Subject: Joint sealer for steep linings

Hello,

We pave landfill linings with asphalt on slopes of up to 33 degrees. The edge of each lane must be coated with hot compound before the next lane is laid. Today two men do this on ropes with hand cans, and we want them off the slope. Please design a radio-controlled, self-levelling road joint sealing machine on rubber tracks. We would take two a year.

It has to melt and carry 150 kg of compound, loaded by hand as cold blocks, and have it at 180 °C within 3 hours. Nothing in the tank that touches the compound may be hotter than 250 °C. Build the compound circuit for 6 bar. We heat with propane and want two of our 11 kg bottles aboard (300 mm across). A shelf for blocks should bear 500 N.

The joints run straight up and down the slope. While the machine works there, whatever needs to stand upright may lean by 5 degrees at most. Fully loaded, it should climb at 2 km/h. The head must touch the road at least 1.2 m ahead of the tracks, because fresh edges are soft. One person lowers and parks it by hand.

For our trailer, the parked machine may be 2.7 m long, 1.5 m wide and 2.3 m high, and weigh 1,500 kg ready for work. Electrics are 12 V, like our vans. One stop button, on the machine or on the radio, must stop all movement and put out the fire. It works outdoors, in rain and dust.

A sheet-metal and welding shop will build it. They have a lathe and a mill, but no foundry, and there is no money for moulds or dies. We can pay about 90,000 euros per machine.

Regards,
Site equipment, lining works

## Design

**What the slope asks for**

At 1,500 kg and 33° the slope pulls with 1,500 × 9.81 × sin 33° = 8.0 kN. With a tenth of the normal load for rolling, the tracks must give 9.2 kN. The compound must not slop, but the engine's oil and the propane bottles need to stand upright too. That settles the layout. A kettle levelled alone in a cradle would leave the engine and bottles leaning at 33°. So kettle, engine, tanks and bottles all go on one upper frame, which tilts on the undercarriage about a hinge across the front. The joints run up and down, so one axis is enough if the machine always faces uphill. It then seals in reverse and draws the head after it.

**Lifting the frame**

The hinge is at x = 720 mm and the cylinder at x = -290 mm, a lever of 1,010 mm. A short cylinder 300 mm from the hinge would need only 170 mm of stroke, but there are just 184 mm between axle tube and frame, too little for that stroke plus piston, gland and eyes. It would also need over three times the force. So the cylinder stands up through the frame, hung in a trunnion 774 mm above the road, with its rod pinned to the rear axle tube. A stroke of 600 mm gives 35.7°.

The lever shrinks to 891 mm at full stroke. Even if the whole 14.7 kN sat at the trunnion, the cylinder would push 14.7 × 1,010 / 891 = 16.7 kN, against 30 kN rated. Load-holding valves lock it. A single cylinder between two tracks must not be bent sideways, so its trunnion block has a second, crossing pivot, and the rod has a spherical eye. A cast block would need a pattern for two pieces a year. The price aim rules that out, so the block is sawn from flat bar and bored.

If the machine turns across the slope, about 1,050 kg of upper frame pushes sideways with 5.6 kN. Each hinge therefore has two 10 mm plates joined by a welded web.

**Tracks and power**

Each sprocket has twelve teeth at 72 mm pitch, an effective radius of 137.5 mm. A bought travel drive of 700 N m gives 5.1 kN, so the pair gives 10.2 kN against the 9.2 kN needed. At 290°/s the machine runs 0.70 m/s, or 2.5 km/h. Designing our own gearboxes for four drives a year would waste the budget. These come with spring brakes.

In reverse, the rated pull loads an idler with 2 × 5.1 = 10.2 kN. The recoil spring is caged at 177 N/mm × 65 mm = 11.5 kN, so it stays still up to that pull and gives 20 mm to a stone.

Tracks, cylinder, agitator and compound pump all need slow, strong motion. At 12 V, electric motors for several kilowatts would draw hundreds of amperes, so I use hydraulics. A 23 hp petrol engine gives 45 N m at 3,600 rpm and turns three 5.5 cc pumps, 59 l/min in all. Three sections at 180 bar would ask 47 N m even without losses. The third therefore unloads above 140 bar.

**Heating without burning**

A flame under the tank itself is simpler, but a floor that passes 7 kW runs near 300 °C by estimate, above the 250 °C limit. So the pot stands in an oil jacket with a 16 mm gap round its wall, and a limiter holds the oil at 220 °C. The pot is 622 mm in bore and holds 158 l; the charge takes 138 l. The oil grows by 4.6 l, which a 6 l vessel takes up.

The burner gives 12 kW. About 7 kW enter through the floor, and 3 kW through a gas pass round the jacket. Compound, steel and oil need roughly 80 MJ, and 80 MJ / 10 kW is 2.2 hours.

An agitator keeps blocks moving. Its relief limits it to 375 N m. In the 25 mm shaft end that is 16 × 375,000 / (π × 25³) = 122 MPa of shear before the keyway's notch. Mild steel yields at about 136 MPa in shear, so the shaft is 42CrMo4. A block jammed at one paddle pushes with about 1.3 kN, and a plain bearing on the pot's floor steadies the shaft's foot.

The compound pump stands on a pocket of the jacket, so its suction pipe lies in hot oil. Fixed to the casing, its motor would lose alignment as the pump warms and moves. It hangs on the pump instead, by a welded bracket bored in line. A valve returns compound to the pot at 6 bar.

**Reaching the joint**

A fixed boom long enough for the road would not fit the trailer. The arm folds upright, and a lance slides 300 mm out of it. On level ground the lance must be drawn out at least 150 mm to touch the road; the head then lands about 1.6 m ahead of the tracks. On the slope the road rises towards the arm, and the drawn-in lance reaches it.

The arm turns on a hollow bronze pin that also feeds it. The hose and the pipe inside the arm have electric heaters of 100 and 200 W. A gas spring carries most of the arm's weight.

**How the shop makes it**

At two a year, nearly everything is laser-cut sheet or sawn square tube in S235, welded and painted. Nearly all folded sheets keep one inside radius per thickness: 2.5 mm for 2 mm sheet, 4 mm for 3 mm. The kettle lid's screws go into bars of 8 mm, not into the thin casing sheet. Shafts, rollers and pins are turned. Engine, drives, valves, pumps, burner, tracks and radio are bought.

**Hoses, assembly and service**

Steel pipes carry the track oil forward to the hinge, where hoses cross to the undercarriage and run back to the drives; there the tilt moves them least. Hoses to the kettle arch over from the valve side and are tied in a bundle.

The undercarriage is welded first, then fitted with spring packs, wheels and drives. The tracks are levered on with the adjusters let down by 45 mm. The upper frame gets tank, engine, valves and kettle, and is pinned on. Cylinder and arm follow. In service the compound pump lifts out upwards with the lid off, the burner draws out rearwards, and the oil tank has a cleaning cover.

**Check against the brief**

- Slope 33°: met for travel, 35.7°. Holding within 5° is missed over sharp breaks and across the slope until the changes below are made; it is then to be tested, as is stability on a ramp, once the centre of mass is worked out with the kettle full and empty.
- Climbing at 2 km/h: drives and speed suffice by calculation, 2.5 km/h with 10.2 kN. The tracks also need a friction of 0.65 (tan 33°) on the asphalt, which is to be tested. Wet or dusty asphalt may give less, and the machine would slide. So a winch rope from the crest must hold the full 8.0 kN; its reserve, anchor and way past the arm and the fresh compound are to be worked out, at extra cost.
- 150 kg of compound: met, 138 l in a pot of 158 l. 180 °C within 3 hours: 2.2 hours estimated without losses through the walls. Three hours need 7.4 kW and so leave 2.6 kW for them; to be tested.
- Tank surfaces below 250 °C: the limiter is set at 220 °C; to be tested.
- 6 bar: set by the return valve; to be pressure-tested.
- Reach 1.2 m: met, about 1.6 m.
- Arm moved by one person: to be tested, above all with the lance out.
- Shelf 500 N: its rib sees about 100 MPa with the load above it, and yields at 235 MPa; the shelf's outer corner, where the load also twists it, is to be tested.
- Size: met. Length is 2.44 m, or 2.48 m with the arm's slide set fully out; width 1.34 m over the lashing eyes; height 2.01 m. The trailer allows 2.7, 1.5 and 2.3 m.
- Mass: 1,350 kg estimated, to be weighed.
- 12 V: met; battery, alternator and all electric devices are 12 V types.
- Two bottles: missed so far. Both holders fit them, but the second holder's strap is 0.6 m long, enough only for the empty holder. Round a bottle it takes about 1 m, so a strap of 1.2 m like the first one's must be bought.
- Rain and dust: the enclosure has a foam seal and cable glands; to be tested.
- Stop: the machine's button opens two relays in series, which cut valves, engine, heaters and gas. The radio's opens only one of them, and a welded contact there would defeat it. A second receiver contact must open the other relay too; then both buttons are to be tested. The relays don't reach the winch at the crest, which either button must also halt and lock.
- Price: not costed. Parts, labour and winch must be added up against the 90,000 euros before release. Laser-cut steel, bought drives and the absence of castings serve it.

Some trade-offs remain. The frame levels only with the nose uphill, not across the slope. A second tilt sensor must therefore block any turn that would lean it sideways by more than 5°; lanes are then changed off the slope. At 50 mm/s the cylinder turns it 2.8°/s at first, and 33° takes 11 s. Over a sharp break the tracks, even held to 0.5 km/h, tilt faster than that, and the driver must pause. The control must do this itself before the lean reaches 5°. From full speed it would come too late, so the driver must creep up to every break at 0.5 km/h; a crest where the machine drops over at once needs a rounded ramp. Lance and head have no heater and are warmed with a hand torch. The guard over the pump coupling is open at its ends and needs a test with a finger probe. Plates must first close those ends.

**Not yet safe on the slope**

The model that follows doesn't have these changes yet. All of them hold up its release except the longer strap, without which only one bottle may ride.

design.py (build123d, millimetres) builds the pieces and their assembly, and ends with product, the parts list, where each made piece names the folder of its shop programs. Its other words: bodies: what moves as one, the first standing still; joins: how the copies of a body hold; joints: a tree, each at 0 in the pose drawn; stops: copies that meet at the end of a range; loops: pins that close a linkage; couples: gears, screws, belts and cables; rolls: how it runs on the floor; springs: their two ends; cables: drawn only; order: each copy with the way it comes from, and how far; show: about six seconds of the product at work; along: threaded on before the wire is fixed; yearly: how many are made in a year; spec: the ratings, loads, sizes and flows of such a product; drives: what moves each axis; tools: tool points with their payload. Part 1 of 7:

FILE: design.py
"""Radio-controlled, self-levelling road joint sealing machine on rubber tracks.

x points forward to the arm, y to the far side. The upper frame tilts on the undercarriage about a
front hinge, so that kettle, engine and gas bottles stay level on a slope of 33 degrees.
"""
import functools
import math

from build123d import *


def polar(r, angle):
    return r * math.cos(math.radians(angle)), r * math.sin(math.radians(angle))


SIDES = (-1, 1)  # near, far
BEND_R = {1.5: 2, 2: 2.5, 3: 4, 4: 5, 6: 8}  # inside radius by sheet thickness
COARSE = {3: 0.5, 4: 0.7, 5: 0.8, 6: 1, 8: 1.25, 10: 1.5, 12: 1.75, 14: 2, 20: 2.5}
CLEAR = {3: 3.4, 4: 4.5, 5: 5.5, 6: 6.6, 8: 9, 10: 11, 12: 13.5, 14: 15.5}
PRESS = {25: 0.04, 32: 0.04, 34: 0.04, 40: 0.06, 70: 0.09}  # interference of press fits by diameter
LEAD_IN, WELD_FIT = 1, 0.4  # chamfer; play on the diameter of what is welded in

# Rubber track 230 x 72 x 40
TRACK_Y, TRACK_W, TRACK_PITCH, TRACK_LINKS, TEETH = 465, 230, 72, 40, 12
BELT_IN, BELT_OUT, AXLE_Z = 130, 144, 160
LUG_H, LUG_Y = 24, (15, 38)
SPROCKET_X, SPROCKET_T, TOOTH_R = -484, 20, 143
WHEELBASE = (TRACK_LINKS - TEETH) * TRACK_PITCH / 2
IDLER_X = SPROCKET_X + WHEELBASE
DRUM_D, HUB_PCD, CASE_D, CASE_PCD = 150, 176, 130, 160  # travel drive

# Track frame, rollers and idler
CHANNEL_W, CHANNEL_T, CHANNEL_X, CHANNEL_Z = 150, 6, (-335, 575), (62, 210)
CHANNEL_IN = CHANNEL_W - 2 * CHANNEL_T
ROLLER_X, ROLLER_D, WAIST_D = (-250, -5, 240), 110, 56
ROLLER_Z = AXLE_Z - BELT_IN + ROLLER_D / 2
BEARING_BORE, BEARING_D, BEARING_W, SHIM_T = 20, 47, 14, 2  # 6204
IDLER_BEARING_W = 18  # 4204, double row
ROLLER_L = CHANNEL_IN - 2 * SHIM_T
IDLER_HUB_D, IDLER_T, YOKE_IN, YOKE_T, YOKE_H, YOKE_BACK = 70, 25, 120, 8, 70, 166
IDLER_HOLE_D, IDLER_HOLE_PCD = 50, 164
IDLER_L = YOKE_IN - 2 * SHIM_T
RECOIL, TAKE_UP, LET_DOWN, GUIDE_D = 20, 15, 45, 22
SPRING_D, SPRING_WIRE, SPRING_COILS, SPRING_L, SPRING_FREE = 84, 16, 12, 280, 345  # caged at 11.5 kN; the rated pull puts 10.2 kN on the idler
YOKE_ROD_D, SEAT_T, SEAT_SPIGOT, CAGE_LAND, CAGE_THREAD, PILOT_D, PILOT_L = 25, 10, 12, 2.5, 26, 16, 35
CAGE_L, CAGE_NUT_H = SPRING_L + 2 * SEAT_T, 18
BULKHEAD_X, PLATE_T = -170, 12
DIAPHRAGM_X, DIAPHRAGM_T, DIAPHRAGM_BORE, DIAPHRAGM_MOUTH = 300, 8, SPRING_D + 8, 60  # between the front roller and the yoke let down
WINDOW_X, WINDOW_Z, GREASE_HEX_L = (BULKHEAD_X - 80, BULKHEAD_X - 8), (104, 184), 30  # a spanner swings 40 degrees on the grease valve
ADJUSTER_L = IDLER_X - YOKE_BACK - CAGE_L - BULKHEAD_X - PLATE_T
GUSSET, GUSSET_T, GUSSET_Z = (88, 140), 8, 30

# Undercarriage middle and levelling hinge
TUBE, TUBE_WALL, TUBE_R = 80, 4, 6
LOWER_TUBE_X, LOWER_TUBE_Z = (-290, 330), 160
INNER_Y = TRACK_Y - CHANNEL_W / 2
HINGE_X, HINGE_Y, HINGE_Z, HINGE_T, HINGE_GAP, PIN_D = 720, 300, 345, 10, 70, 30
HINGE_BUSH_D, EYE_Z, EYE_GAP = 34, 250, 24
HINGE_WEB, HINGE_WEB_ANGLE, HINGE_WEB_T = (55, 385), 30, 6  # from the hinge; it ends short of the axle tube, so that water runs off
GUARD_Z, GUARD_X, GUARD_Y, GUARD_DROP, GUARD_T = 370, (265, 625), (500, 600), 65, 4
GUARD_ARM, GUARD_ARM_X = 30, (300, 600)
REST_POST, REST_PAD_T = 50, 8

# Upper frame
FRAME_Z = 424
FRAME_TOP, FRAME_LOW = FRAME_Z + TUBE / 2, FRAME_Z - TUBE / 2
RAIL_Y, RAIL_X, BEAM_Y, BEAM_REAR = 430, (-745, 760), 160, -905
CROSS_X, STUB_X, TIE_X = (55, HINGE_X), (-705, -290), (-865, -450)
DECK_T, DECK_Y, DECK_X, DECK_DROP = 3, 600, (-748, 262), 90
DECK_Z = FRAME_TOP + DECK_T
LASH_X, LASH_Z, WING_REACH, RAIL_SCREW_X = -616, 415, 180, (678, 708)
STOP_Y, STOP_Z, STOP_HOLES = -548, 420, ((-20, -27), (20, 27))
STOP_GROMMET = (16, 12)
BOTTLE_DECK_X, BOTTLE_DECK_Y, BOTTLE_DECK_Z, DRAIN_D = (-712, -50), (-593, -259), 580, 175
FOOT_W, FOOT_SCREW_Y = 25, (-558, -402)
HOLDER_X, HOLDER_Y, HOLDER_D, HOLDER_H, HOLDER_T = (-540, -218), -426, 318, 300, 2
STRAP_Z, STRAP_W, STRAP_ANGLE, BOTTLE_D = 220, 25, 50, 300
STRAP_T, STRAP_CHORD = 1.5, -polar(HOLDER_D / 2, STRAP_ANGLE)[0]
RATCHET_SOLE, STRAP_LIFT = (40, 3), 18  # the strap leaves the holder so many degrees before the ratchet
BOTTLE_SHIFT = (HOLDER_D - BOTTLE_D) / 2 - HOLDER_T

# Levelling cylinder and its gimbal
CYL_X, TOWER_L, TOWER_W, TOWER_T, TOWER_Z = -290, 208, 400, 8, 725
PILLOW_Y, PILLOW_H, PILLOW_BOLTS, TRUNNION_D = 170, 49.2, 137, 40  # UCP208
TRUNNION_Z = TOWER_Z + PILLOW_H
GIMBAL_L, GIMBAL_W, GIMBAL_H = 200, 240, 60
GIMBAL_HUB_D, GIMBAL_HUB_Z, CROSS_PIN_D, CROSS_SEAT_D, CROSS_PIN_IN = 150, (-34, 41), 28, 25, 26  # the pin's seat passes its bush untouched
GIMBAL_OPENING, CROSS_BUSH_D = GIMBAL_HUB_D + 2.4, 32
BARREL_D, BARREL_TOP, FLANGE_D, FLANGE_PCD, FLANGE_T = 80, 1860, 170, 120, 12
BORE, ROD_D, STROKE = 63, 40, 600
SPINE, SPINE_Z, SPINE_END, SPINE_BOLT = 100, 570, 95, (-52, 548)


def crank_angle(stroke):
    """The angle at the levelling hinge between the gimbal and the rod's eye."""
    a, b = (math.hypot(HINGE_X - CYL_X, z - HINGE_Z) for z in (TRUNNION_Z, EYE_Z))
    return math.degrees(math.acos((a * a + b * b - (TRUNNION_Z - EYE_Z + stroke) ** 2) / (2 * a * b)))


LEVEL_RANGE = math.floor(10 * (crank_angle(STROKE) - crank_angle(0))) / 10

# Oil tank, engine and pumps
TANK_X, TANK_W, TANK_Z, TANK_T, TANK_TOP_T = (-900, -400), 390, 800, 3, 8
TANK_H = TANK_Z - TANK_TOP_T - FRAME_TOP
HATCH, HATCH_Z, HATCH_LAP, TANK_GASKET_T = (160, 200), 175, 28, 2  # cleaning cover
LEVEL_EYE, TANK_DRAIN, CASE_DRAINS = (150, 265), (0, 15), ((-425, 115), (-425, 160))
BRIDGE_Z, FILTER_X, FILTER_Y, FILTER_W = 910, -778, 115, 130
POST_D, POST_H = 16, BRIDGE_Z - DECK_T - TANK_Z
BRIDGE_POSTS = [(x, y) for x in (-862, -688) for y in (-95, 125)]
REGULATOR_AT, RETURN_AT, RETURN_BOLTS = (-485, -18), (-472, -109), 104
REGULATOR_OUT = (-36, -18, 64)
ENGINE_X, ENGINE_Y, CRANK_H = -585, 232, 130
CRANK_Z = TANK_Z + CRANK_H
ENGINE_FEET = [(x, y) for x in (-95, 95) for y in (40, 165)]
BELL_L, BELL_PCD, PUMP_BOLTS = 107, 165, [(u, v) for u in (-36, 36) for v in (-48, 48)]
ENGINE_PILOT, PUMP_PILOT = 146.05, 36.5  # SAE J609 flange B; European pump flange, group 2
MUFFLER_Y, MUFFLER_Z, MUFFLER_D, MUFFLER_X = -42, 200, 124, (-202, 183)
PUMP_SECTIONS = ((12, 112, 100, 116), (118, 222, 96, 112), (228, 300, 72, 88))  # from, to, wide, high
COUPLING_L = 66
STAND_X, STAND_Y, STAND_T = (-748, -390), (205, 575), 4
FUEL_AT, FUEL_LUGS, FILLER_L = (-569, 380), ((-120, 190), (120, 190)), 150
BATTERY_AT, BATTERY, STRAP_FOOT = (-165, 485), (175, 207, 175), 32
HOLD_DOWN, HOLD_DOWN_R, BATTERY_TRAY_T, MAT_T = (2, 30), 5, 2, 4
BATTERY_Z = DECK_Z + BATTERY_TRAY_T + MAT_T
POLE_D, POLE_H, POLE_AT = 18, 16, ((55, -80), (55, 80))  # minus, plus
COOLER_AT, COOLER, COOLER_CORE, FAN_D, COOLER_PORT_Z = (480, 536), (340, 128, 340), 63, 290, (90, 290)
COOLER_BAR, COOLER_LUG_X, COOLER_Z = (40, 200), 187, DECK_Z + PLATE_T
COOLER_LUGS = [(u * COOLER_LUG_X, v * 48) for u in SIDES for v in SIDES]

# Enclosure, valves and aerial
PANEL_X, PANEL_Y, PANEL_TOP, PANEL_T, PANEL_FLANGE = -291, 395, 1310, 4, 40
PANEL_W, PANEL_HOLE_Z, PANEL_GROMMET = 330, 215, (60, 50)
SEAL_GAP = 3.3  # for 5 mm foam
CASE_Y, CASE_Z, CASE_W, CASE_H, CASE_DEEP, CASE_T = 405, 1120, 300, 380, 150, 1.5
COVER_POSTS = [(u, v) for u in (-128, 128) for v in (-168, 168)]
RECEIVER_AT, RECEIVER_HOLES = (0, 85), (84, 138)
BOARD_AT, BOARD, BOARD_HOLES, BOARD_LIFT = (0, -90), (200, 110, 1.6), [(u, v) for u in (-94, 0, 94) for v in (-49, 49)], 10
TERMINAL_V, TERMINALS = 48, {"stop": -80, "travel valves": -37, "kettle valves": 32, "battery": 74, "inclinometer": -78, "lamp": -40, "kettle": 22, "receiver": 55, "receiver stop": 78}
SENSOR_AT, SENSOR_HOLES = (-105, 60), (-26, 26)
GLAND_Y, LAMP_AT = (-90, -30, 30, 90), (-60, 60)
VALVES_AT, VALVE_BOLTS, VALVE_PITCH = (375, 790), (-110, 110), 45
RELAY_Y, RELAY_Z = (470, 520), 905  # stop, heaters; behind the panel
SHELF_Z, SHELF_Y, SHELF_X = 1285, 218, (-272, -230, -188)
MAST, MAST_Z, AERIAL_Z, AERIAL_BOLTS = 20, (1210, 1490), 1410, (-15, 20)

# Steel pipes, 12 x 1.5
PIPE_D, PIPE_WALL, PIPE_R, PIPE_PITCH, CENTRE_PITCH, SADDLE_H = 12, 1.5, 25, 24, 40, 18
PIPE_Z = DECK_Z + SADDLE_H
PIPE_START, PIPE_STEP, PIPE_OUT, PIPE_JOG, PIPE_END, PIPE_STAGGER, PIPE_TAIL = 14, 28, -556, 205, 765, 40, 50
SADDLE_AT = [(114, PIPE_OUT), (309, -RAIL_Y), (690, -RAIL_Y)]
NUT_L, HOSE_END_L, ELBOW_OUT, ELBOW_UP, ELBOW_LEAN = 14, 44, 18, 55, 35  # cutting ring fittings 12 L
CENTRE_Y, CENTRE_SADDLE_X = -92, -104
CENTRE_PIPE_X, CENTRE_LOW = (-136, 135, 830), FRAME_LOW - SADDLE_H  # the pipes dive, and pass the firebox 100 below it
TOGGLE_AT, TOGGLE_BOLTS = (88, -490), [(u, v) for u in (-20, 20) for v in (-16, 10)]

# Kettle
KETTLE_X, CASING_X, CASING_W, CASING_T, FRONT_T = 510, (100, 895), 840, 2, 8
CASING_U = (CASING_X[0] - KETTLE_X, CASING_X[1] - KETTLE_X)
SKID_Y, SKID, SKID_X = 365, (50, 80), (-40, 895)
SKID_Z = FRAME_TOP + PLATE_T
FLOOR_Z, WALL_T = SKID_Z + SKID[1], 4
CASING_Z, LID_Z = FLOOR_Z + WALL_T, 1135
RIM_Z = LID_Z - WALL_T
JACKET_D, JACKET_Z, POT_D, POT_Z, OIL_FLOOR_Z, DISC_T = 670, (474, 1120), 630, 606, 574, 6  # the pot holds 158 l, its charge 138 l
RING_D, RING_BORE, RING_Z, RIM_SEAL_W = JACKET_D + 6, 596, JACKET_Z[1] + DISC_T, 9
OIL_R = (JACKET_D - 2 * WALL_T + POT_D) / 4
FIRE_Z, FLUE_D, FLUE_T, FLUE_ANGLE, FLUE_R, FLUE_TOP, BURNER_ANGLE = 520, 70, 3, 45, 405, 1400, 160
FLUE_AT = polar(FLUE_R, FLUE_ANGLE)
FLUE_GUARD_W, FLUE_GUARD_Z, FLUE_SLOT, FLUE_SLOT_PITCH = 140, (1150, 1380), 8, 20
PASS_ANGLES, PASS_TURN, PASS_Z, PASS_GAP, PASS_T = (32, 210), 30, (600, 1090), 20, 3  # the gas pass round the jacket, out below and back above
PASS_R = JACKET_D / 2 + PASS_GAP + PASS_T
PASS_PORT_Z = (PASS_Z[0] + 55, PASS_Z[1] - 55)
SLEEVE_R, BURNER_NOSE = (304, 490), 200  # the burner draws out clear of tower and panel
WOOL_T, LINING_T, FLUE_WOOL_D = 40, 25, 106
DRAW_ANGLE, DRAW_D, DRAW_R = -12, 40, (POT_D / 2 - 8, 455)  # draw-off cock of the pot: its lever lies above it, with a hand's room to the wall
SPOUT_L, SPOUT_R = 69, 40
OIL_STUB_D, OIL_STUB_Z, OIL_STUB_L = 22, 592, 69  # drain of the jacket
LID_X, LID_W, LID_NEAR, LID_NOTCH_X = (92, 940), 900, -428, 293
LID_BAR, LID_SCREW_Y, REAR_SCREW_X = (30, 8), 408, 117
SIDE_SCREW_X, REAR_SCREW_Y = (270, 415, 615, 745, 870), (-385, -230, -80, 80, 230, 385)
LID_UNIONS = ((150, -436), (235, -436))
HOOD_X, HOOD_W, HOOD_Z, HOOD_T = (578, 930), 460, 1565, 3
TABLE_X, TABLE_Y, TABLE_Z = (585, 1160), -392, 1215
TABLE_RIB_X, TABLE_RIB_Y = (800, 1140), -252
HAND_HOLD, WEAR_PLATE_X, WEAR_PLATE_Y = ((868, 892), (-345, -265)), (788, 918), (-374, -236)
BOX_X, BOX_Y, BOX_Z, FLAP_TAIL, KNUCKLE = (590, 782), -386, 1500, 10, 8
FLAP_AT = (BOX_X[1] + KNUCKLE, (BOX_Y + 4 - HOOD_W / 2) / 2, BOX_Z - KNUCKLE)
CHUTE_L, CHUTE_Z, SWITCH_Z = 355, 1390, 1470  # the chute falls at 45 degrees from the box's outer wall to the pot's mouth
BOX_IN = BOX_Y + 4 + HOOD_T
FLAP_RANGE, FLAP_STOP_D, FLAP_STOP_L, FLAP_STOP_AT = 105, 12, 20, 50  # it stops short of the swung stay
HOSE_PLATE_Y, HOSE_PLATE_X = 100, (408, 455, 502, 549)
UNION_KNEE, UNION_LEG, UNION_WAY = 52, 52, Vector(-1, 0.4, 0.9).normalized()
TEE_Z, TEE_LEG, TEE_WAYS = 30, 36, (Vector(-1, 0, 0), Vector(0.2, 1, 0.6).normalized())
VESSEL_AT, VESSEL, VESSEL_X, VESSEL_Z = polar(OIL_R, 102), (120, 200), (415, 705), LID_Z + 8  # 6 l; the hood hides its front
VESSEL_NECK, RISER_D, RISER_SEAL_T, DIP_MARKS = 20, 28, 1.5, (15, 30)  # the marks are the cold levels above its floor
PROBE_AT, PROBE_L = polar(OIL_R, 135), 540  # of the oil: it ends 6 above the fired floor
CHARGE_PROBE_Z, CHARGE_PROBE_R = 680, 297  # of the compound: a short tip, out of the way of blocks, just outside the paddles' sweep
CONTROL_AT, CONTROL_BOLTS = (90, 925), (-105, 105)
GAS_HOSE_D, HOSE_SLEEVE_D, CLIP_T, CLIP_W, CLIP_LEG = 14, 36, 2.5, 15, 10
SLEEVE_CLIP_AT, HOSE_CLIP_X, HOSE_CLIP_Z = (700, 980), (800, 865), 860  # on the casing's far wall

# Agitator
STIR_TOP, STIR_W, STIR_L = 1350, 124, 126
SAE_SPIGOT, SAE_BOLTS, MOTOR_SHAFT_D = 82.55, 106.4, 25  # SAE A two-bolt face
STEADY_D, STEADY_BORE, STEADY_H, STEADY_LEAD, STEADY_CLEAR = 50, 34, 25, 3, 5  # the bearing at the shaft's foot
STIR_BAR_D, STIR_SHAFT_D, STIR_SHAFT_Z, STIR_JOURNAL_Z, STIR_NECK_Z, SLEEVE_L = 32, 30, (POT_Z + STEADY_CLEAR, 1290), 1126, 1230, 106
KEY_W, KEY_L, KEY_DEEP, KEY_HIGH, KEYWAY = 8, 50, 4, 7, 3.3  # DIN 6885 A
SLEEVE_SCREW_Z = (30, SLEEVE_L - 22)
PADDLE_R, PADDLE_Z, PADDLE_T, UCF_BOLTS = 292, (616, 988), 12, 83
PADDLE_W, PADDLE_ARM, BRACE_W = 45, 80, (36, 90)  # upright, bottom arm, and the brace at its ends and middle
UCF_POINTS = [(u * UCF_BOLTS / 2, v * UCF_BOLTS / 2) for u in SIDES for v in SIDES]

# Compound pump and its pipes
PUMP_Y, PUMP_Z, MOTOR_PLATE_X, PUMP_PLATE_X, RIB_T = -378, 930, 450, 620, 8
RECESS_X, RECESS_H, RECESS_BACK, MOTOR_BOLTS = 275, 160, -334, 90
RIB, PUMP_TIE_W, PUMP_TIE_Z, MOTOR_SPIGOT, PUMP_SPIGOT, SPIGOT_PLAY = (72, 136), 56, 56, 63, 50, 0.04  # the bracket that carries the motor on the pump
PORT_ANGLE, PORT_R, PORT_Z, PORT_BOLTS, PORT_T, GASKET_T = -65, 403, 38, ((-28, 28), (28, -28)), 10, 1.5
PORT_W = 78
PORT_FACE = PORT_Z + GASKET_T  # the gasket is drawn as squeezed
PORT_X, PORT_Y = KETTLE_X + polar(PORT_R, PORT_ANGLE)[0], polar(PORT_R, PORT_ANGLE)[1]
SEAT_Z = PUMP_Z - PORT_FACE - PLATE_T
RISER_TOP = SEAT_Z + 8
POCKET_W, POCKET_R, POCKET_T, POCKET_Z = 64, PORT_R + 29, 3, SEAT_Z - WALL_T
SUCTION_D, SUCTION_Z, FEED_D, FEED_R, FEED_Z = 32, 630, 28, 56, 1080
POT_STUBS = ((DRAW_ANGLE, SUCTION_Z), (-DRAW_ANGLE, CHARGE_PROBE_Z))  # angle and height, for cock and probe
SUCTION_R, STRAINER_T = POT_D / 2 - 8, 2
GEAR_PUMP_BOLTS = ((-22, 28), (22, -28))
MANIFOLD, MANIFOLD_PORT, COPPER_T = (70, 50, 64), 20, 2
RETURN_D, RETURN_R = 40, (POT_D / 2 - 12, JACKET_D / 2 + 4)
MANIFOLD_X = KETTLE_X + RETURN_R[1] + COPPER_T
OUTLET_X = MANIFOLD_X + MANIFOLD[2] + COPPER_T
FEED_X, FEED_KNEE = MANIFOLD_X + MANIFOLD_PORT, -165
GUARD_SCREWS = ((475, -392), (565, -392))
RUN_X, RUN_Y, RUN_Z, UNION_L, FLOW_BOLTS = 312, -482, (1062, 928), 45, (-34, 34)

# Console
CONSOLE_X, CONSOLE_Y, CONSOLE_Z, CONSOLE_FOOT, CONSOLE_STEP, CONSOLE_LIP = (-105, 332), (198, 370), 1245, 28, 92, 20
CONSOLE_SCREWS = [(x, y) for x in (165, 318) for y in (182, 386)]
IGNITER_AT, KNOB_AT, DIAL_AT, SWITCH_AT, GAUGE_AT = (-75, 335), (-79, 252), (-11, 297), (69, 342), (259, 294)
GAS_NECK, GAUGE_SEAL_T = 10, 1.5

# Arm
ARM_X, ARM_Z, ARM_TOP, ARM, ARM_WALL, ARM_RANGE = 1295, 830, 1715, 80, 3, 125
BRACKET, BRACKET_END, SLIDE, SLIDE_X, SET_HOLES, SET_X = 100, 1200, 90, (1000, 1232), (1060, 20, 7), (1100, 1060)
SLIDE_PLAY, PINCH_X, PINCH_L = (BRACKET - SLIDE) / 2 - TUBE_WALL, (1135, 1180), 25  # two screws press the slide on the bracket's near wall
CHEEK_T, ROOT_H, SWIVEL_D, SWIVEL_BORE, SWIVEL_BOLTS, SEAL_Y = 10, 90, 45, 20, 62, 27
SWIVEL_COLLAR_D, SEAL_RAMP = 48, 3  # the seals pass the far cheek untouched, and enter their bores over a ramp
SWIVEL_PLAY, RELIEF_D, RELIEF_W, RELIEF_RAMP = 0.12, 47, 26, 3
SWIVEL_END = SLIDE / 2 + CHEEK_T
STOP_BAR_D, STOP_BAR_AT, BUFFER_T = 20, 75, 6
STRUT_L, STRUT_STROKE, STRUT_ROD, STRUT_TUBE, STRUT_BODY = 504, 200, 10, 22, 253  # gas spring 10/22 behind the arm
BALL_D, BALL_RISE, BALL_THREAD, SOCKET_END = 13, 13, 16, 24  # ball joint DIN 71802, M8
STRUT_Y, STRUT_UP, STRUT_LUG, STRUT_LUG_L = 69, 400, 20, 64
DRAIN_LEAN, HOSE_FALL = 17, 15
HOSE_CAP_D, HOSE_CAP_L, FERRULE_D = 60, 40, 38
STAND_PIPE_D, STAND_PIPE_BORE, LANCE_D, LANCE_BORE, LANCE_TRAVEL = 40, 35, 30, 18, 300
GROWTH, PISTON_PLAY, PISTON_ROOT, MOUTH = 3, 0.3, 30.3, (0.75, 2)  # the seal is squeezed 22 %, and enters over a ramp of 20 degrees
HEATER_D, HEATER_PLAY, HEATER_LEAD_X, HEATER_LEAD_Z, LEAD_PAD_T = 70, 5, -17, 1000, 8
CAP_BOSS_D, CAP_BOSS_L = 12, 15
CAP_SCREWS = [(side * (ARM / 2 - ARM_WALL - CAP_BOSS_D / 2),) * 2 for side in SIDES]
G34, G34_PITCH, G34_DEEP = 26.441, 1.814, 14  # G 3/4
CAP_Z = ARM_TOP + PLATE_T
GLAND_H, GLAND_IN, GLAND_BOLTS, VALVE_L = 30, 30, 60, 66
INDEX_DEEP, INDEX_PITCH, INDEX_ROWS, INDEX_DOWN, POINT_D = 3.5, 50, 4, 10, 2  # conical seats of the lance screw
SEATED = INDEX_DEEP - POINT_D / 2
INDEX_Z = CAP_Z + GLAND_H - INDEX_DOWN
VALVE_Z = CAP_Z + GLAND_H + VALVE_L / 2
PISTON_L, PISTON_TOP = 34, CAP_Z - GLAND_IN - LANCE_TRAVEL
HEAD, HEAD_Z, HEAD_X, SHOE, SHOE_Y, BELL_D = 50, 1920, (-28, 98), 60, (-55, 115), 75
HEAD_FLANGE, HEAD_BOLTS = 85, [(u, v) for u in (-32, 32) for v in (-32, 32)]
BELL_X = HEAD_X[1] + 2 * DISC_T + GASKET_T
LANCE_L, NECK_L = CAP_Z + GLAND_H - PISTON_TOP, HEAD_Z - HEAD / 2 - VALVE_Z - VALVE_L / 2
HANDLE_Z, HANDLE_L, HANDLE_OUT, HANDLE_Y = 1310, 320, 58, -15
STAY, STAY_AT, STAY_PAD, CLAMP_Y, HOOK_T = 20, (846, -54), 50, -15, 6
STAY_STOP = -(STAY + 13) / 2  # an M8 screw head that ends both ways of its swing
STAY_NECK, STAY_COLLAR = STAY + 1, 4  # leaves 1 mm for the disc spring
STAY_Z = HOOD_Z + PLATE_T + STAY / 2
HOOK_X = ARM_X + ARM / 2 + PLATE_T
SLIDER, SLIDER_L, SLIDER_BOLT = 15, 220, 75  # the stay draws out in the steps of the slide
TORCH_AT, TORCH_ANGLE, SOCKET_D, SOCKET_WALL, SOCKET_L = (CASING_X[1], 62, 960), 25, 60, 8, 110
TORCH_D = SOCKET_D - 2 * SOCKET_WALL - 0.4

UP, DOWN, FORE, AFT, FAR, NEAR = (0, 0, 1), (0, 0, -1), (1, 0, 0), (-1, 0, 0), (0, 1, 0), (0, -1, 0)
CUT = Mode.SUBTRACT


def length(span):
    return span[1] - span[0]


def middle(span):
    return (span[0] + span[1]) / 2


def across(width):
    return -width / 2, width / 2


def ring(pcd, count, start=0):
    return [polar(pcd / 2, start + k * 360 / count) for k in range(count)]


def facing(point, way, x_way=None):
    """A place whose z axis points along way."""
    way = Vector(way)
    return Plane(point, x_dir=x_way or (FAR if abs(way.X) > 0.9 else FORE), z_dir=way).location


def outline(*corners, on=Plane.XY):
    """A sketch through corners (u, v) or (u, v, radius)."""
    with BuildSketch(on) as sketch:
        Polygon(*[c[:2] for c in corners], align=None)
        for u, v, *radius in corners:
            if radius and radius[0]:
                fillet(sketch.vertices().sort_by_distance((u, v, 0))[0], radius[0])
    return sketch.sketch


def oblong(u, v, r=0, on=Plane.XY):
    """A rectangular sketch over the spans u and v."""
    return outline((u[0], v[0], r), (u[1], v[0], r), (u[1], v[1], r), (u[0], v[1], r), on=on)


def folded(t, *line, on=Plane.XZ):
    """The section of a folded sheet; the metal lies to the left of the line."""
    points, r = [Vector(*p) for p in line], BEND_R[t]
    ways = [(b - a).normalized() for a, b in zip(points, points[1:])]
    left = [Vector(-w.Y, w.X) for w in ways]
    skin, back = [line[0]], [tuple(points[0] + left[0] * t)[:2]]
    for k in range(1, len(ways)):
        inward = ways[k - 1].cross(ways[k]).Z > 0
        corner = points[k] + (left[k - 1] + left[k]) * t / (1 + left[k - 1].dot(left[k]))
        skin.append((*line[k], r + t * inward))
        back.append((corner.X, corner.Y, r + t * (not inward)))
    return outline(*skin, line[-1], tuple(points[-1] + left[-1] * t)[:2], *reversed(back), on=on)


def hollow(w, h, wall, r=None, on=Plane.XY):
    """The section of a rectangular tube."""
    r = r or 1.5 * wall
    with BuildSketch(on) as sketch:
        RectangleRounded(w, h, r)
        RectangleRounded(w - 2 * wall, h - 2 * wall, r - wall, mode=CUT)
    return sketch.sketch


def annulus(outer, inner, on=Plane.XY):
    with BuildSketch(on) as sketch:
        Circle(outer / 2)
        Circle(inner / 2, mode=CUT)
    return sketch.sketch


def profile(*corners):
    """Half the section of a turned piece, from (diameter, z) corners."""
    return outline(*[(d / 2, *rest) for d, *rest in corners], on=Plane.XZ)


def slot(a, b, width, on=Plane.XY):
    with BuildSketch(on) as sketch:
        SlotCenterPoint(((a[0] + b[0]) / 2, (a[1] + b[1]) / 2), b, width)
    return sketch.sketch


def block(x, y, z, r=0, mode=Mode.ADD):
    """Feature: a block over three spans, its upright edges rounded."""
    extrude(oblong(x, y, r, on=Plane.XY.offset(z[0])), amount=length(z), mode=mode)


def rod(d, a, b, mode=Mode.ADD):
    """Feature: a cylinder from a to b."""
    way = Vector(b) - Vector(a)
    with Locations(Plane(a, z_dir=way)):
        Cylinder(d / 2, way.length, align=(Align.CENTER, Align.CENTER, Align.MIN), mode=mode)


def hexagon(flats, a, b, mode=Mode.ADD):
    """Feature: a hexagon from a to b."""
    way = Vector(b) - Vector(a)
    extrude(outline(*ring(flats / math.cos(math.pi / 6), 6), on=Plane(a, z_dir=way)), amount=way.length, mode=mode)


def holes(d, points, way=UP, depth=PLATE_T):
    """Feature: holes from these points along way."""
    with Locations(*[Plane(Vector(*p), z_dir=way) for p in points]):
        Cylinder(d / 2, depth, align=(Align.CENTER, Align.CENTER, Align.MIN), mode=CUT)


def bore(d, way, size, ramp=LEAD_IN):
    """Feature: a bore of this length through the origin, with a lead-in at each end."""
    half = [(0, size / 2), (d + 2 * LEAD_IN, size / 2), (d, size / 2 - ramp)]
    revolve(facing((0, 0, 0), way) * profile(*half, *[(d, -z) for d, z in reversed(half)]), Axis((0, 0, 0), way), mode=CUT)


def tapped(d, points, way, depth):
    """Feature: blind tapped holes, drilled three pitches deeper."""
    holes(d, points, way, depth)
    holes(round(d - COARSE[d] + 0.04, 1), points, way, depth + 3 * COARSE[d])


def tray(w, d, h, t, sides=(0, 90, 180, 270)):
    """Feature: a sheet on z = 0 with flanges folded up to h, whose corners close to a welding gap."""
    zone = BEND_R[t] + t
    flat = lambda size, a, b: (-size / 2 + zone * (a in sides), size / 2 - zone * (b in sides))
    block(flat(w, 180, 0), flat(d, 270, 90), (0, t))
    for side in sides:
        out, along = (w, d) if side % 180 == 0 else (d, w)
        ends = [(side + turn) % 360 in sides for turn in (270, 90)]
        start, stop = -along / 2 + zone * ends[0], along / 2 - zone * ends[1]
        lap = zone - t - 0.5
        wall = Plane.XZ.offset(-stop)
        extrude(Rot(0, 0, side) * folded(t, (out / 2 - zone - 1, 0), (out / 2, 0), (out / 2, h), on=wall), amount=stop - start)
        extrude(Rot(0, 0, side) * oblong((out / 2 - t, out / 2), (start - lap * ends[0], stop + lap * ends[1]), on=Plane.XY.offset(zone + t)), amount=h - zone - t)


def sawn(w, h, wall, size):
    """A plain length of rectangular tube along z."""
    with BuildPart() as tube:
        extrude(hollow(w, h, wall), amount=size)
    return tube.part


def plate(w, d, t, r=3, hole=0):
    """A plain rectangular plate on z = 0, with or without a middle hole."""
    with BuildPart() as flat:
        block(across(w), across(d), (0, t), r)
        if hole:
            holes(hole, [(0, 0)], UP, t)
    return flat.part


def collar(outer, inner, size):
    """A plain ring or length of round tube along z."""
    with BuildPart() as tube:
        extrude(annulus(outer, inner), amount=size)
    return tube.part


def mitred(d, wall, size, slope):
    """Round tube along z, square at 0, and cut at slope degrees through its axis at size (longest on -x)."""
    with BuildPart() as tube:
        extrude(annulus(d, d - 2 * wall), amount=size + d)
        split(bisect_by=Plane((0, 0, size), z_dir=(math.sin(math.radians(slope)), 0, math.cos(math.radians(slope)))), keep=Keep.BOTTOM)
    return tube.part


def bent(d, wall, r, *points):
    """Round tube bent through these corners."""
    with BuildPart() as tube:
        with BuildLine() as path:
            FilletPolyline(*points, radius=r)
        sweep(annulus(d, d - 2 * wall, on=Plane(points[0], z_dir=Vector(points[1]) - Vector(points[0]))), path=path.wire())
    return tube.part


# ---------------------------------------------------------------- standard parts

CAP_HEAD = {3: 5.5, 4: 7, 5: 8.5, 6: 10, 8: 13, 10: 16, 12: 18}
BUTTON_HEAD = {4: (7.6, 2.2, 2.5), 6: (10.5, 3.3, 4)}
HEX_HEAD = {4: (7, 2.8), 5: (8, 3.5), 6: (10, 4), 8: (13, 5.3), 10: (16, 6.4), 12: (18, 7.5), 14: (21, 8.8), 20: (30, 12.5)}
NUT_HEIGHT = {4: (3.2, 4.4), 5: (4.7, 6.2), 6: (5.2, 7), 8: (6.8, 9.2), 10: (8.4, 11.4)}
WASHER = {6: (6.4, 12, 1.6), 8: (8.4, 16, 1.6), 10: (10.5, 20, 2), 12: (13, 24, 2.5), 14: (15, 28, 2.5), 20: (21, 37, 3)}


@functools.cache
def make_cap_screw(d, size):
    with BuildPart() as screw:  # ISO 4762
        head = CAP_HEAD[d]
        revolve(profile((0, -size), (d - 1, -size), (d, 0.5 - size), (d, 0), (head, 0), (head, 0.9 * d), (head - 0.2 * d, d), (0, d)))
        hexagon(0.8 * d, (0, 0, 0.45 * d), (0, 0, d), CUT)
    return screw.part


@functools.cache
def make_button_screw(d, size):
    with BuildPart() as screw:  # ISO 7380
        head, high, key = BUTTON_HEAD[d]
        revolve(profile((0, -size), (d - 1, -size), (d, 0.5 - size), (d, 0), (head, 0), (head, 0.3 * high), (0.8 * head, 0.73 * high), (1.25 * key, high), (0, high)))
        hexagon(key, (0, 0, 0.36 * high), (0, 0, high), CUT)
    return screw.part


@functools.cache
def make_bolt(d, size):
    with BuildPart() as bolt:  # ISO 4017
        revolve(profile((0, -size), (d - 1.2, -size), (d, 0.6 - size), (d, 0), (0, 0)))
        hexagon(HEX_HEAD[d][0], (0, 0, 0), (0, 0, HEX_HEAD[d][1]))
    return bolt.part


@functools.cache
def make_lock_nut(d):
    with BuildPart() as nut:  # ISO 7040
        hexagon(HEX_HEAD[d][0], (0, 0, 0), (0, 0, NUT_HEIGHT[d][0]))
        rod(0.9 * HEX_HEAD[d][0], (0, 0, 0), (0, 0, NUT_HEIGHT[d][1]))
        holes(d, [(0, 0)], UP, NUT_HEIGHT[d][1])
    return nut.part


@functools.cache
def make_washer(d):
    return collar(WASHER[d][1], WASHER[d][0], WASHER[d][2])  # ISO 7089


@functools.cache
def make_nut(d, flats, high=6):
    with BuildPart() as nut:
        hexagon(flats, (0, 0, 0), (0, 0, high))
        holes(d, [(0, 0)], UP, high)
    return nut.part


@functools.cache
def make_drain_plug():
    with BuildPart() as plug:  # DIN 910 M14 x 1.5, with its sealing ring
        revolve(profile((0, -12), (12.5, -12), (14, -11.25), (14, 0), (19, 0), (19, 4.5), (0, 4.5)))
        hexagon(13, (0, 0, 4.5), (0, 0, 10.5))
    return plug.part


def make_set_screw(d, size):
    with BuildPart() as screw:  # ISO 4026
        revolve(profile((0, -size), (d - 1.2, -size), (d, 0.6 - size), (d, 0), (0, 0)))
        hexagon(d / 2, (0, 0, -size / 3), (0, 0, 0), CUT)
    return screw.part


@functools.cache
def make_wing_screw(size, tip=6.5):
    with BuildPart() as screw:  # DIN 316 M8
        revolve(profile((0, -size), (tip, -size), (8, 4 - tip / 2 - size), (8, 0), (16, 0), (12.5, 10), (0, 10)))
        extrude(outline((-5, 2), (5, 2), (21, 10, 5), (17, 22, 5), (4, 9), (-4, 9), (-17, 22, 5), (-21, 10, 5), on=Plane.XZ), amount=2, both=True)
    return screw.part


def make_shoulder_screw(size):
    with BuildPart() as screw:  # ISO 7379, shoulder 10, M8
        revolve(profile((0, -size - 13), (6.5, -size - 13), (8, -size - 12.25), (8, -size), (10, -size), (10, 0), (16, 0), (16, 6.4), (14.8, 7), (0, 7)))
        hexagon(5, (0, 0, 2.8), (0, 0, 7), CUT)
    return screw.part


def make_disc_spring():
    with BuildPart() as disc:  # DIN 2093 C 25, unloaded, its inner rim down
        revolve(profile((12.2, 0), (25, 0.9), (25, 1.6), (12.2, 0.7)))
    return disc.part


def make_circlip():
    with BuildPart() as clip:  # DIN 471, 30 x 1.5
        with BuildSketch():
            with Locations((0, 0.7)):
                Circle(17.1)
            with Locations((0, -16)):
                RectangleRounded(12.2, 6, 1)
            Circle(14.3, mode=CUT)
            with Locations((0, -16)):
                Rectangle(4.2, 10, mode=CUT)
        extrude(amount=1.5)
    return clip.part


def make_o_ring(inside, cord):
    with BuildPart() as seal:
        Torus((inside + cord) / 2, cord / 2)
    return seal.part


def make_key():
    with BuildPart() as key:
        extrude(slot((KEY_W / 2 - KEY_L / 2, 0), (KEY_L / 2 - KEY_W / 2, 0), KEY_W), amount=KEY_HIGH)
    return key.part


# ---------------------------------------------------------------- undercarriage

def track_places(shift):
    """A place at each link of the track, x pointing outward."""
    half = TEETH * TRACK_PITCH / 2
    for k in range(TRACK_LINKS):
        run = (k + shift) * TRACK_PITCH
        upper = run >= half + WHEELBASE
        run -= upper * (half + WHEELBASE)
        straight = max(run - half, 0)
        yield Location((WHEELBASE - straight if upper else straight, 0, 0), 90 + 180 * upper + 180 * min(run / half, 1))


@functools.cache
def make_track():
    with BuildPart() as track:
        for side, shift in zip(SIDES, (0.25, 0.75)):
            with BuildSketch(Plane.XZ):  # belt with staggered tread bars
                with Locations(*track_places(shift)):
                    Polygon((BELT_OUT - 4, -23), (AXLE_Z, -18), (AXLE_Z, 18), (BELT_OUT - 4, 23), align=None)
                with Locations((WHEELBASE / 2, 0)):
                    SlotCenterToCenter(WHEELBASE, 2 * AXLE_Z, mode=Mode.INTERSECT)
                    SlotCenterToCenter(WHEELBASE, 2 * BELT_OUT)
                    SlotCenterToCenter(WHEELBASE, 2 * BELT_IN, mode=CUT)
            extrude(amount=side * TRACK_W / 2)
        for side in SIDES:
            with BuildSketch(Plane.XZ.offset(side * LUG_Y[0])):  # guide lugs
                with Locations(*track_places(0.5)):
                    Polygon((BELT_IN - LUG_H, -7), (BELT_IN + 2, -14), (BELT_IN + 2, 14), (BELT_IN - LUG_H, 7), align=None)
            extrude(amount=side * length(LUG_Y))
        with BuildSketch(Plane.XZ):  # pockets for the sprocket's teeth, between the steel cores
            with Locations(*track_places(0)):
                Polygon((BELT_IN - 6, -23), (AXLE_Z + 2, -14), (AXLE_Z + 2, 14), (BELT_IN - 6, 23), align=None)
        extrude(amount=IDLER_T / 2, both=True, mode=CUT)
    return track.part


def make_track_frame():
    low, top = CHANNEL_Z
    with BuildPart() as frame:
        extrude(folded(CHANNEL_T, (CHANNEL_W / 2, low), (CHANNEL_W / 2, top), (-CHANNEL_W / 2, top), (-CHANNEL_W / 2, low), on=Plane.YZ.offset(CHANNEL_X[0])), amount=length(CHANNEL_X))
        block((IDLER_X - BELT_IN - LET_DOWN - 5, CHANNEL_X[1] + 20), across(40), (AXLE_Z, top), 10, CUT)  # room for the idler
        holes(CLEAR[12], [(x, -CHANNEL_W / 2, ROLLER_Z) for x in ROLLER_X], FAR, CHANNEL_W)
        extrude(slot((IDLER_X - LET_DOWN, AXLE_Z), (IDLER_X + TAKE_UP, AXLE_Z), GUIDE_D + 0.4, on=Plane.XZ), amount=CHANNEL_W, both=True, mode=CUT)
        extrude(oblong(WINDOW_X, WINDOW_Z, 8, on=Plane.XZ), amount=CHANNEL_W, both=True, mode=CUT)  # window for spanner and grease gun
    return frame.part


def make_frame_bulkhead():  # takes the track tension
    half, top, corner = CHANNEL_IN / 2, CHANNEL_Z[1] - CHANNEL_T - AXLE_Z, BEND_R[CHANNEL_T] + 2
    with BuildPart() as bulkhead:
        extrude(outline((-half, -50), (half, -50), (half, top - corner), (half - corner, top), (corner - half, top), (-half, top - corner)), amount=PLATE_T)
        holes(CLEAR[14], [(0, 0)])
    return bulkhead.part


def make_frame_diaphragm():
    """Closes the track frame's section at the front axle tube; the recoil spring passes through it."""
    half, top, corner = CHANNEL_IN / 2, CHANNEL_Z[1] - CHANNEL_T - AXLE_Z, BEND_R[CHANNEL_T] + 2
    side = [(40, -90), (half, -50), (half, top - corner), (half - corner, top)]
    with BuildPart() as diaphragm:
        extrude(outline(*side, *[(-u, v) for u, v in reversed(side)]), amount=DIAPHRAGM_T)
        holes(DIAPHRAGM_BORE, [(0, 0)])
        block(across(DIAPHRAGM_MOUTH), (0, top), (0, DIAPHRAGM_T), mode=CUT)
    return diaphragm.part


def make_motor_plate():  # carries the travel drive
    tail, step = LOWER_TUBE_X[0] + TUBE / 2 + 10 - SPROCKET_X, ROLLER_X[0] - 28 - SPROCKET_X
    with BuildPart() as mount:
        with BuildSketch():
            Circle(112)
            Polygon((0, -95), (step, -95), (step, -50), (tail, -50), (tail, 50), (140, 50), (0, 105), align=None)
        extrude(amount=PLATE_T)
        holes(CASE_D + 0.5, [(0, 0)])
        holes(CLEAR[12], ring(CASE_PCD, 6))
    return mount.part


def make_motor_gusset():  # ties the motor plate to the rear axle tube
    along, inward = GUSSET
    with BuildPart() as gusset:
        extrude(outline((8, 0), (along, 0), (along, 20), (15, inward), (0, inward), (0, 8)), amount=GUSSET_T / 2, both=True)
    return gusset.part


def make_travel_drive_case():
    """Axial piston motor with brake and counterbalance valve; z = 0 is its flange."""
    with BuildPart() as case:
        revolve(profile((0, -95), (CASE_D - 16, -95), (CASE_D, -87), (CASE_D, 0), (190, 0), (190, 18), (110, 18), (110, 140), (0, 140)))
        block(across(80), across(50), (-120, -95), 6)
        for x in (-25, 0, 25):
            hexagon(19, (x, 0, -120), (x, 0, -134))
        holes(12, ring(CASE_PCD, 6), UP, 18)
    return case.part


def make_travel_drive_hub():
    seat = CHANNEL_W / 2 - SPROCKET_T / 2
    with BuildPart() as hub:
        revolve(profile((110.2, 18.5), (DRUM_D + 10, 18.5), (DRUM_D + 10, seat - 20), (200, seat - 20), (200, seat), (DRUM_D, seat), (DRUM_D, 165), (DRUM_D - 10, 170), (DRUM_D - 24, 170), (DRUM_D - 30, 174), (0, 174), (0, 140.2), (110.2, 140.2)))
        holes(10, [(*p, seat - 20) for p in ring(HUB_PCD, 6)], UP, 20)
        for x in (-35, 35):  # oil plugs
            hexagon(8, (x, 0, 168), (x, 0, 174), CUT)
    return hub.part


def make_sprocket():  # twelve teeth for the 72 mm pitch
    with BuildPart() as sprocket:
        with BuildSketch() as wheel:
            Circle(BELT_IN)
            with PolarLocations(0, TEETH):
                Polygon((BELT_IN - 5, -19.5), (TOOTH_R, -8), (TOOTH_R, 8), (BELT_IN - 5, 19.5), align=None)
            fillet([v for v in wheel.vertices() if abs(math.hypot(v.X, v.Y) - BELT_IN) < 0.01], 7)
            fillet([v for v in wheel.vertices() if math.hypot(v.X, v.Y) > TOOTH_R], 3)
        extrude(amount=SPROCKET_T)
        holes(DRUM_D + 0.3, [(0, 0)], UP, SPROCKET_T)
        holes(CLEAR[10], ring(HUB_PCD, 6), UP, SPROCKET_T)
    return sprocket.part


def bearing_bore(size, wide=BEARING_W):
    """Corners of a bore with a bearing seat at each end, from +z to -z."""
    half = [(BEARING_D + 2 * LEAD_IN, size / 2), (BEARING_D, size / 2 - LEAD_IN), (BEARING_D, size / 2 - wide), (40, size / 2 - wide)]
    return half + [(d, -z) for d, z in reversed(half)]


def make_roller():
    half = [(WAIST_D, LUG_Y[1] + 4), (ROLLER_D - 4, LUG_Y[1] + 4), (ROLLER_D, LUG_Y[1] + 6), (ROLLER_D, ROLLER_L / 2 - 2), (ROLLER_D - 4, ROLLER_L / 2)]
    with BuildPart() as roller:
        revolve(profile(*[(d, -z) for d, z in reversed(half)], *half, *bearing_bore(ROLLER_L)))
    return roller.part


def axle(size, wide=BEARING_W):
    end, shoulder = size / 2, size / 2 - SHIM_T - wide
    half = [(26, shoulder), (BEARING_BORE, shoulder), (BEARING_BORE, end - LEAD_IN), (BEARING_BORE - 2 * LEAD_IN, end), (0, end)]
    with BuildPart() as shaft:
        revolve(profile(*[(d, -z) for d, z in reversed(half)], *half))
        for side in SIDES:
            tapped(12, [(0, 0, side * end)], (0, 0, -side), 24)
    return shaft.part


def make_roller_axle():
    return axle(CHANNEL_IN)


def make_idler_axle():
    return axle(YOKE_IN, IDLER_BEARING_W)


def make_idler_hub():
    end, seat = IDLER_L / 2, IDLER_HUB_D + PRESS[IDLER_HUB_D]
    with BuildPart() as hub:
        revolve(profile((IDLER_HUB_D + 10, -end), (IDLER_HUB_D + 12, 1 - end), (IDLER_HUB_D + 12, -IDLER_T / 2), (seat, -IDLER_T / 2), (seat, IDLER_T / 2), (IDLER_HUB_D - 2, IDLER_T / 2 + 3),
                        (IDLER_HUB_D - 2, end - 1), (IDLER_HUB_D - 4, end), *bearing_bore(IDLER_L, IDLER_BEARING_W)))
    return hub.part

def make_idler_rim():
    with BuildPart() as rim:
        revolve(profile((IDLER_HUB_D + 2 * LEAD_IN, 0), (2 * BELT_IN, 0), (2 * BELT_IN, IDLER_T), (IDLER_HUB_D + 2 * LEAD_IN, IDLER_T), (IDLER_HUB_D, IDLER_T - LEAD_IN), (IDLER_HUB_D, LEAD_IN)))
        holes(IDLER_HOLE_D, ring(IDLER_HOLE_PCD, 6), UP, IDLER_T)
    return rim.part


def make_yoke_arm():
    with BuildPart() as arm:
        extrude(outline((PLATE_T - YOKE_BACK, -YOKE_H / 2), (30, -YOKE_H / 2, 20), (30, YOKE_H / 2, 20), (PLATE_T - YOKE_BACK, YOKE_H / 2)), amount=YOKE_T)
        holes(CLEAR[12], [(0, 0)])
    return arm.part


def make_yoke_back():
    return plate(YOKE_IN + 2 * YOKE_T, YOKE_H, PLATE_T, hole=YOKE_ROD_D + 0.4)


def make_yoke_rod():
    """The nut on its M20 thread cages the spring; the pilot runs in the adjuster."""
    shoulder = PLATE_T + CAGE_L
    land, thread = shoulder + CAGE_LAND, shoulder + CAGE_THREAD
    with BuildPart() as bar:
        revolve(profile((0, 0), (YOKE_ROD_D, 0), (YOKE_ROD_D, shoulder), (20, shoulder), (20, land), (16.5, land), (16.5, land + 3.15), (20, land + 3.15), (20, thread - 1.5), (17, thread),
                        (PILOT_D, thread), (PILOT_D, thread + PILOT_L - LEAD_IN), (PILOT_D - 2 * LEAD_IN, thread + PILOT_L), (0, thread + PILOT_L)))
    return bar.part


def make_spring_seat():
    spigot, hole = SPRING_D - 2 * SPRING_WIRE - 1, YOKE_ROD_D + 0.4
    with BuildPart() as seat:
        revolve(profile((hole, 0), (SPRING_D, 0), (SPRING_D, SEAT_T), (spigot, SEAT_T), (spigot, SEAT_T + SEAT_SPIGOT - 2), (spigot - 4, SEAT_T + SEAT_SPIGOT), (hole, SEAT_T + SEAT_SPIGOT)))
    return seat.part


def make_guide_bush():
    neck = CHANNEL_W / 2 - YOKE_IN / 2 - YOKE_T + 0.5
    with BuildPart() as bush:
        revolve(profile((13, 0), (GUIDE_D - 1, 0), (GUIDE_D, 0.5), (GUIDE_D, neck), (34, neck), (34, neck + 4), (13, neck + 4)))
    return bush.part


def make_recoil_spring():
    # Hardened through and tempered to 50 HRC after coiling; it is preset in the press that cages it
    return collar(SPRING_D, SPRING_D - 2 * SPRING_WIRE, SPRING_L)  # the coil's envelope, as fitted


def make_track_adjuster():
    """Grease cylinder with its ram at z = 0; at full recoil the cage nut meets the floor of its cup, and the thread's end stands free in a well."""
    ram, cup, well = 8 + LET_DOWN + 5, ADJUSTER_L - WASHER[20][2] - CAGE_NUT_H - RECOIL, ADJUSTER_L - CAGE_THREAD - RECOIL - 1
    with BuildPart() as adjuster:
        revolve(profile((14, 0), (44, 0), (44, 8), (36, 8), (36, ram), (60, ram), (60, ADJUSTER_L), (42, ADJUSTER_L), (42, cup), (21, cup), (21, well), (PILOT_D + 0.3, well),
                        (PILOT_D + 0.3, well - PILOT_L - 1), (0, well - PILOT_L - 1), (0, 20), (14, 20)))
    return adjuster.part


def make_grease_valve():
    with BuildPart() as valve:
        revolve(profile((0, -28), (14, -28), (14, 0), (0, 0)))
        hexagon(22, (0, 0, 0), (0, 0, GREASE_HEX_L))
        revolve(Pos(0, 0, GREASE_HEX_L) * profile((0, 0), (9, 0), (9, 8), (4, 11), (6.5, 14), (4, 17), (0, 17)))
    return valve.part


def make_rear_axle_tube():
    return sawn(TUBE, TUBE, TUBE_WALL, 2 * (INNER_Y - PLATE_T))


def make_front_axle_tube():
    return sawn(TUBE, TUBE, TUBE_WALL, 2 * INNER_Y)


def make_hinge_plate():
    """Origin on the hinge."""
    x, z, top = LOWER_TUBE_X[1] - HINGE_X, LOWER_TUBE_Z - HINGE_Z, GUARD_Z - GUARD_T - HINGE_Z
    with BuildPart() as cheek:
        with BuildSketch():
            Circle(35)
            add(outline((x - 65, z - 62, 15), (x + 65, z - 62, 15), (16, -28), (0, top), (x - 65, top, 8)))
        extrude(amount=HINGE_T)
        extrude(outline((x + 75, z + 25, 14), (-105, -35, 14), (x + 75, -35, 14)), amount=HINGE_T, mode=CUT)
        block((x - (TUBE + WELD_FIT) / 2, x + (TUBE + WELD_FIT) / 2), (z - (TUBE + WELD_FIT) / 2, z + (TUBE + WELD_FIT) / 2), (0, HINGE_T), TUBE_R, CUT)
        holes(PIN_D + 0.3, [(0, 0)])
    return cheek.part


def make_hinge_web():  # joins a pair of hinge plates into one beam against side load
    return plate(length(HINGE_WEB), HINGE_GAP, HINGE_WEB_T, r=0)


def make_eye_lug():
    foot = LOWER_TUBE_Z + TUBE / 2 - EYE_Z
    with BuildPart() as lug:
        extrude(outline((-34, foot), (34, foot), (34, 34, 30), (-34, 34, 30)), amount=PLATE_T)
        holes(PIN_D + 0.3, [(0, 0)])
    return lug.part


def clevis_pin(grip):
    """Headed pin with a groove for a DIN 471 ring; the head seats on z = 0."""
    with BuildPart() as pin:
        revolve(profile((0, 6), (38, 6), (40, 5), (40, 0), (PIN_D - 0.04, 0), (PIN_D - 0.04, -grip - 0.4), (28.6, -grip - 0.4), (28.6, -grip - 2), (PIN_D - 0.04, -grip - 2), (PIN_D - 0.04, -grip - 5), (PIN_D - 2, -grip - 6), (0, -grip - 6)))
    return pin.part


def make_hinge_pin():
    return clevis_pin(HINGE_GAP + 2 * HINGE_T)


def make_eye_pin():
    return clevis_pin(EYE_GAP + 2 * PLATE_T)


def make_rest_post():
    return sawn(REST_POST, REST_POST, 3, FRAME_LOW - REST_PAD_T - LOWER_TUBE_Z - TUBE / 2)


def make_rest_pad():
    return plate(REST_POST + 14, REST_POST + 14, REST_PAD_T, hole=8)


def make_mudguard():
    with BuildPart() as guard:
        extrude(folded(GUARD_T, (length(GUARD_X) + GUARD_DROP, -GUARD_DROP), (length(GUARD_X), 0), (0, 0)), amount=length(GUARD_Y) / 2, both=True)
    return guard.part


def make_mudguard_arm():
    return sawn(GUARD_ARM, GUARD_ARM, 3, GUARD_Y[1] - 10 - (HINGE_Y + HINGE_GAP / 2 + HINGE_T))


# ---------------------------------------------------------------- upper frame

def foot_screws(k):
    """The outer (0) or inner (1) screws of the bottle deck's two feet."""
    return [(x + side * FOOT_W / 2, FOOT_SCREW_Y[k]) for x, side in zip(BOTTLE_DECK_X, SIDES)]


def make_rail():
    with BuildPart() as rail:
        extrude(hollow(TUBE, TUBE, TUBE_WALL, on=Plane.YZ), amount=length(RAIL_X))
        holes(6, [(x - RAIL_X[0], y + RAIL_Y, TUBE / 2) for x, y in foot_screws(1)], DOWN, TUBE_WALL + 1)
        holes(10, [(x - RAIL_X[0], -TUBE / 2, 0) for x in RAIL_SCREW_X], FAR, TUBE_WALL)  # for attachments; the screws only blank them
    return rail.part


def make_cross_tube():
    with BuildPart() as tube:
        extrude(hollow(TUBE, TUBE, TUBE_WALL, on=Plane.XZ), amount=RAIL_Y - TUBE / 2, both=True)
        holes(CLEAR[12], [(0, side * SKID_Y, TUBE / 2) for side in SIDES], DOWN, TUBE_WALL)  # kettle screws
        holes(22, [(0, side * SKID_Y, -TUBE / 2) for side in SIDES], UP, TUBE_WALL)  # the way in for them
    return tube.part


def make_beam():
    return sawn(TUBE, TUBE, TUBE_WALL, CROSS_X[0] - TUBE / 2 - BEAM_REAR)


def make_stub():
    return sawn(TUBE, TUBE, TUBE_WALL, RAIL_Y - BEAM_Y - TUBE)


def make_tie():
    return sawn(TUBE, TUBE, TUBE_WALL, 2 * BEAM_Y - TUBE)


def make_tube_plug(w, h, wall):
    with BuildPart() as plug:
        block(across(w), across(h), (0, 4), 1.5 * wall)
        block(across(w - 2 * wall), across(h - 2 * wall), (-16, 0), 0.5 * wall)
        block(across(w - 2 * wall - 4), across(h - 2 * wall - 4), (-16, 0), mode=CUT)
    return plug.part


def make_hinge_boss():
    with BuildPart() as boss:
        block(across(60), (FRAME_LOW - HINGE_Z - 70, FRAME_LOW - HINGE_Z), across(HINGE_GAP - 2))
        bore(HINGE_BUSH_D, UP, HINGE_GAP - 2)  # H7 for two wrapped bushes
    return boss.part


def make_wing():
    with BuildPart() as wing:
        extrude(outline((-23, 0), (23, 0), (12, WING_REACH, 8), (-12, WING_REACH, 8)), amount=HINGE_T)
    return wing.part


def side_deck(side):
    """Feature: a side deck with its skirt, and its strip along the rail; z = 0 is the frame's top."""
    inner = RAIL_Y - TUBE / 2
    line = [(side * DECK_Y, DECK_T - DECK_DROP), (side * DECK_Y, DECK_T), (side * inner, DECK_T)]
    extrude(folded(DECK_T, *line[::side], on=Plane.YZ.offset(DECK_X[0])), amount=length(DECK_X))
    block((DECK_X[1], RAIL_X[1]), sorted((side * inner, side * (inner + TUBE))), (0, DECK_T))
    holes(22, [(LASH_X, side * DECK_Y, LASH_Z - FRAME_TOP)], (0, -side, 0), DECK_T)


def toggle_bolts():
    return [(TOGGLE_AT[0] + u, TOGGLE_AT[1] + v) for u, v in TOGGLE_BOLTS]


def make_near_deck():
    with BuildPart() as deck:
        side_deck(-1)
        holes(CLEAR[6], foot_screws(0) + toggle_bolts())
        holes(6, foot_screws(1))  # tapped in one with the rail
    return deck.part


def battery_bolts():
    return [(BATTERY_AT[0] + side * (BATTERY[0] / 2 + STRAP_FOOT - 12), BATTERY_AT[1] + 30) for side in SIDES]


def make_far_deck():  # unlike the near deck, it reaches in to the beam
    with BuildPart() as deck:
        side_deck(1)
        block((DECK_X[0], BATTERY_AT[0]), (BEAM_Y + TUBE / 2, RAIL_Y), (0, DECK_T))
        block((BATTERY_AT[0], BATTERY_AT[0] + 100), (RAIL_Y - 60, RAIL_Y), (0, DECK_T))
        holes(CLEAR[8], [(FUEL_AT[0] + u, FUEL_AT[1] + v) for u, v in FUEL_LUGS])
        holes(CLEAR[6], battery_bolts())
    return deck.part


def deck_end():
    """Feature: the plate that closes a side deck, from the rail outward."""
    width = DECK_Y - DECK_T - RAIL_Y - TUBE / 2
    extrude(outline((0, DECK_T - DECK_DROP), (width, DECK_T - DECK_DROP), (width, -5), (width - 5, 0), (0, 0)), amount=WALL_T)


def make_deck_end():
    with BuildPart() as end:
        deck_end()
    return end.part


def make_stop_plate():
    u, v = -STOP_Y - RAIL_Y - TUBE / 2, STOP_Z - FRAME_TOP
    with BuildPart() as end:
        deck_end()
        holes(CLEAR[4], [(u - a, v + b) for a, b in STOP_HOLES])
        holes(STOP_GROMMET[0], [(u, v)])  # cable
    return end.part


def make_lashing_boss():
    size = DECK_Y - DECK_T - RAIL_Y - TUBE / 2
    with BuildPart() as boss:
        Cylinder(25, size, align=(Align.CENTER, Align.CENTER, Align.MIN))
        tapped(20, [(0, 0, size)], DOWN, 32)
    return boss.part


def make_eye_bolt():
    with BuildPart() as bolt:  # DIN 580 M20
        revolve(profile((0, -30), (17, -30), (20, -28.5), (20, 0), (40, 0), (40, 6), (12, 14), (0, 14)))
        with Locations(Location((0, 0, 35), (90, 0, 0))):
            Torus(28, 8)
    return bolt.part


def make_centre_deck():
    rear = CYL_X + TOWER_L / 2
    with BuildPart() as deck:
        extrude(outline((rear, -235), (SPINE_END, -235), (SPINE_END, 260), (-50, 260, 120), (-50, SPINE / 2), (rear, SPINE / 2)), amount=DECK_T)
    return deck.part
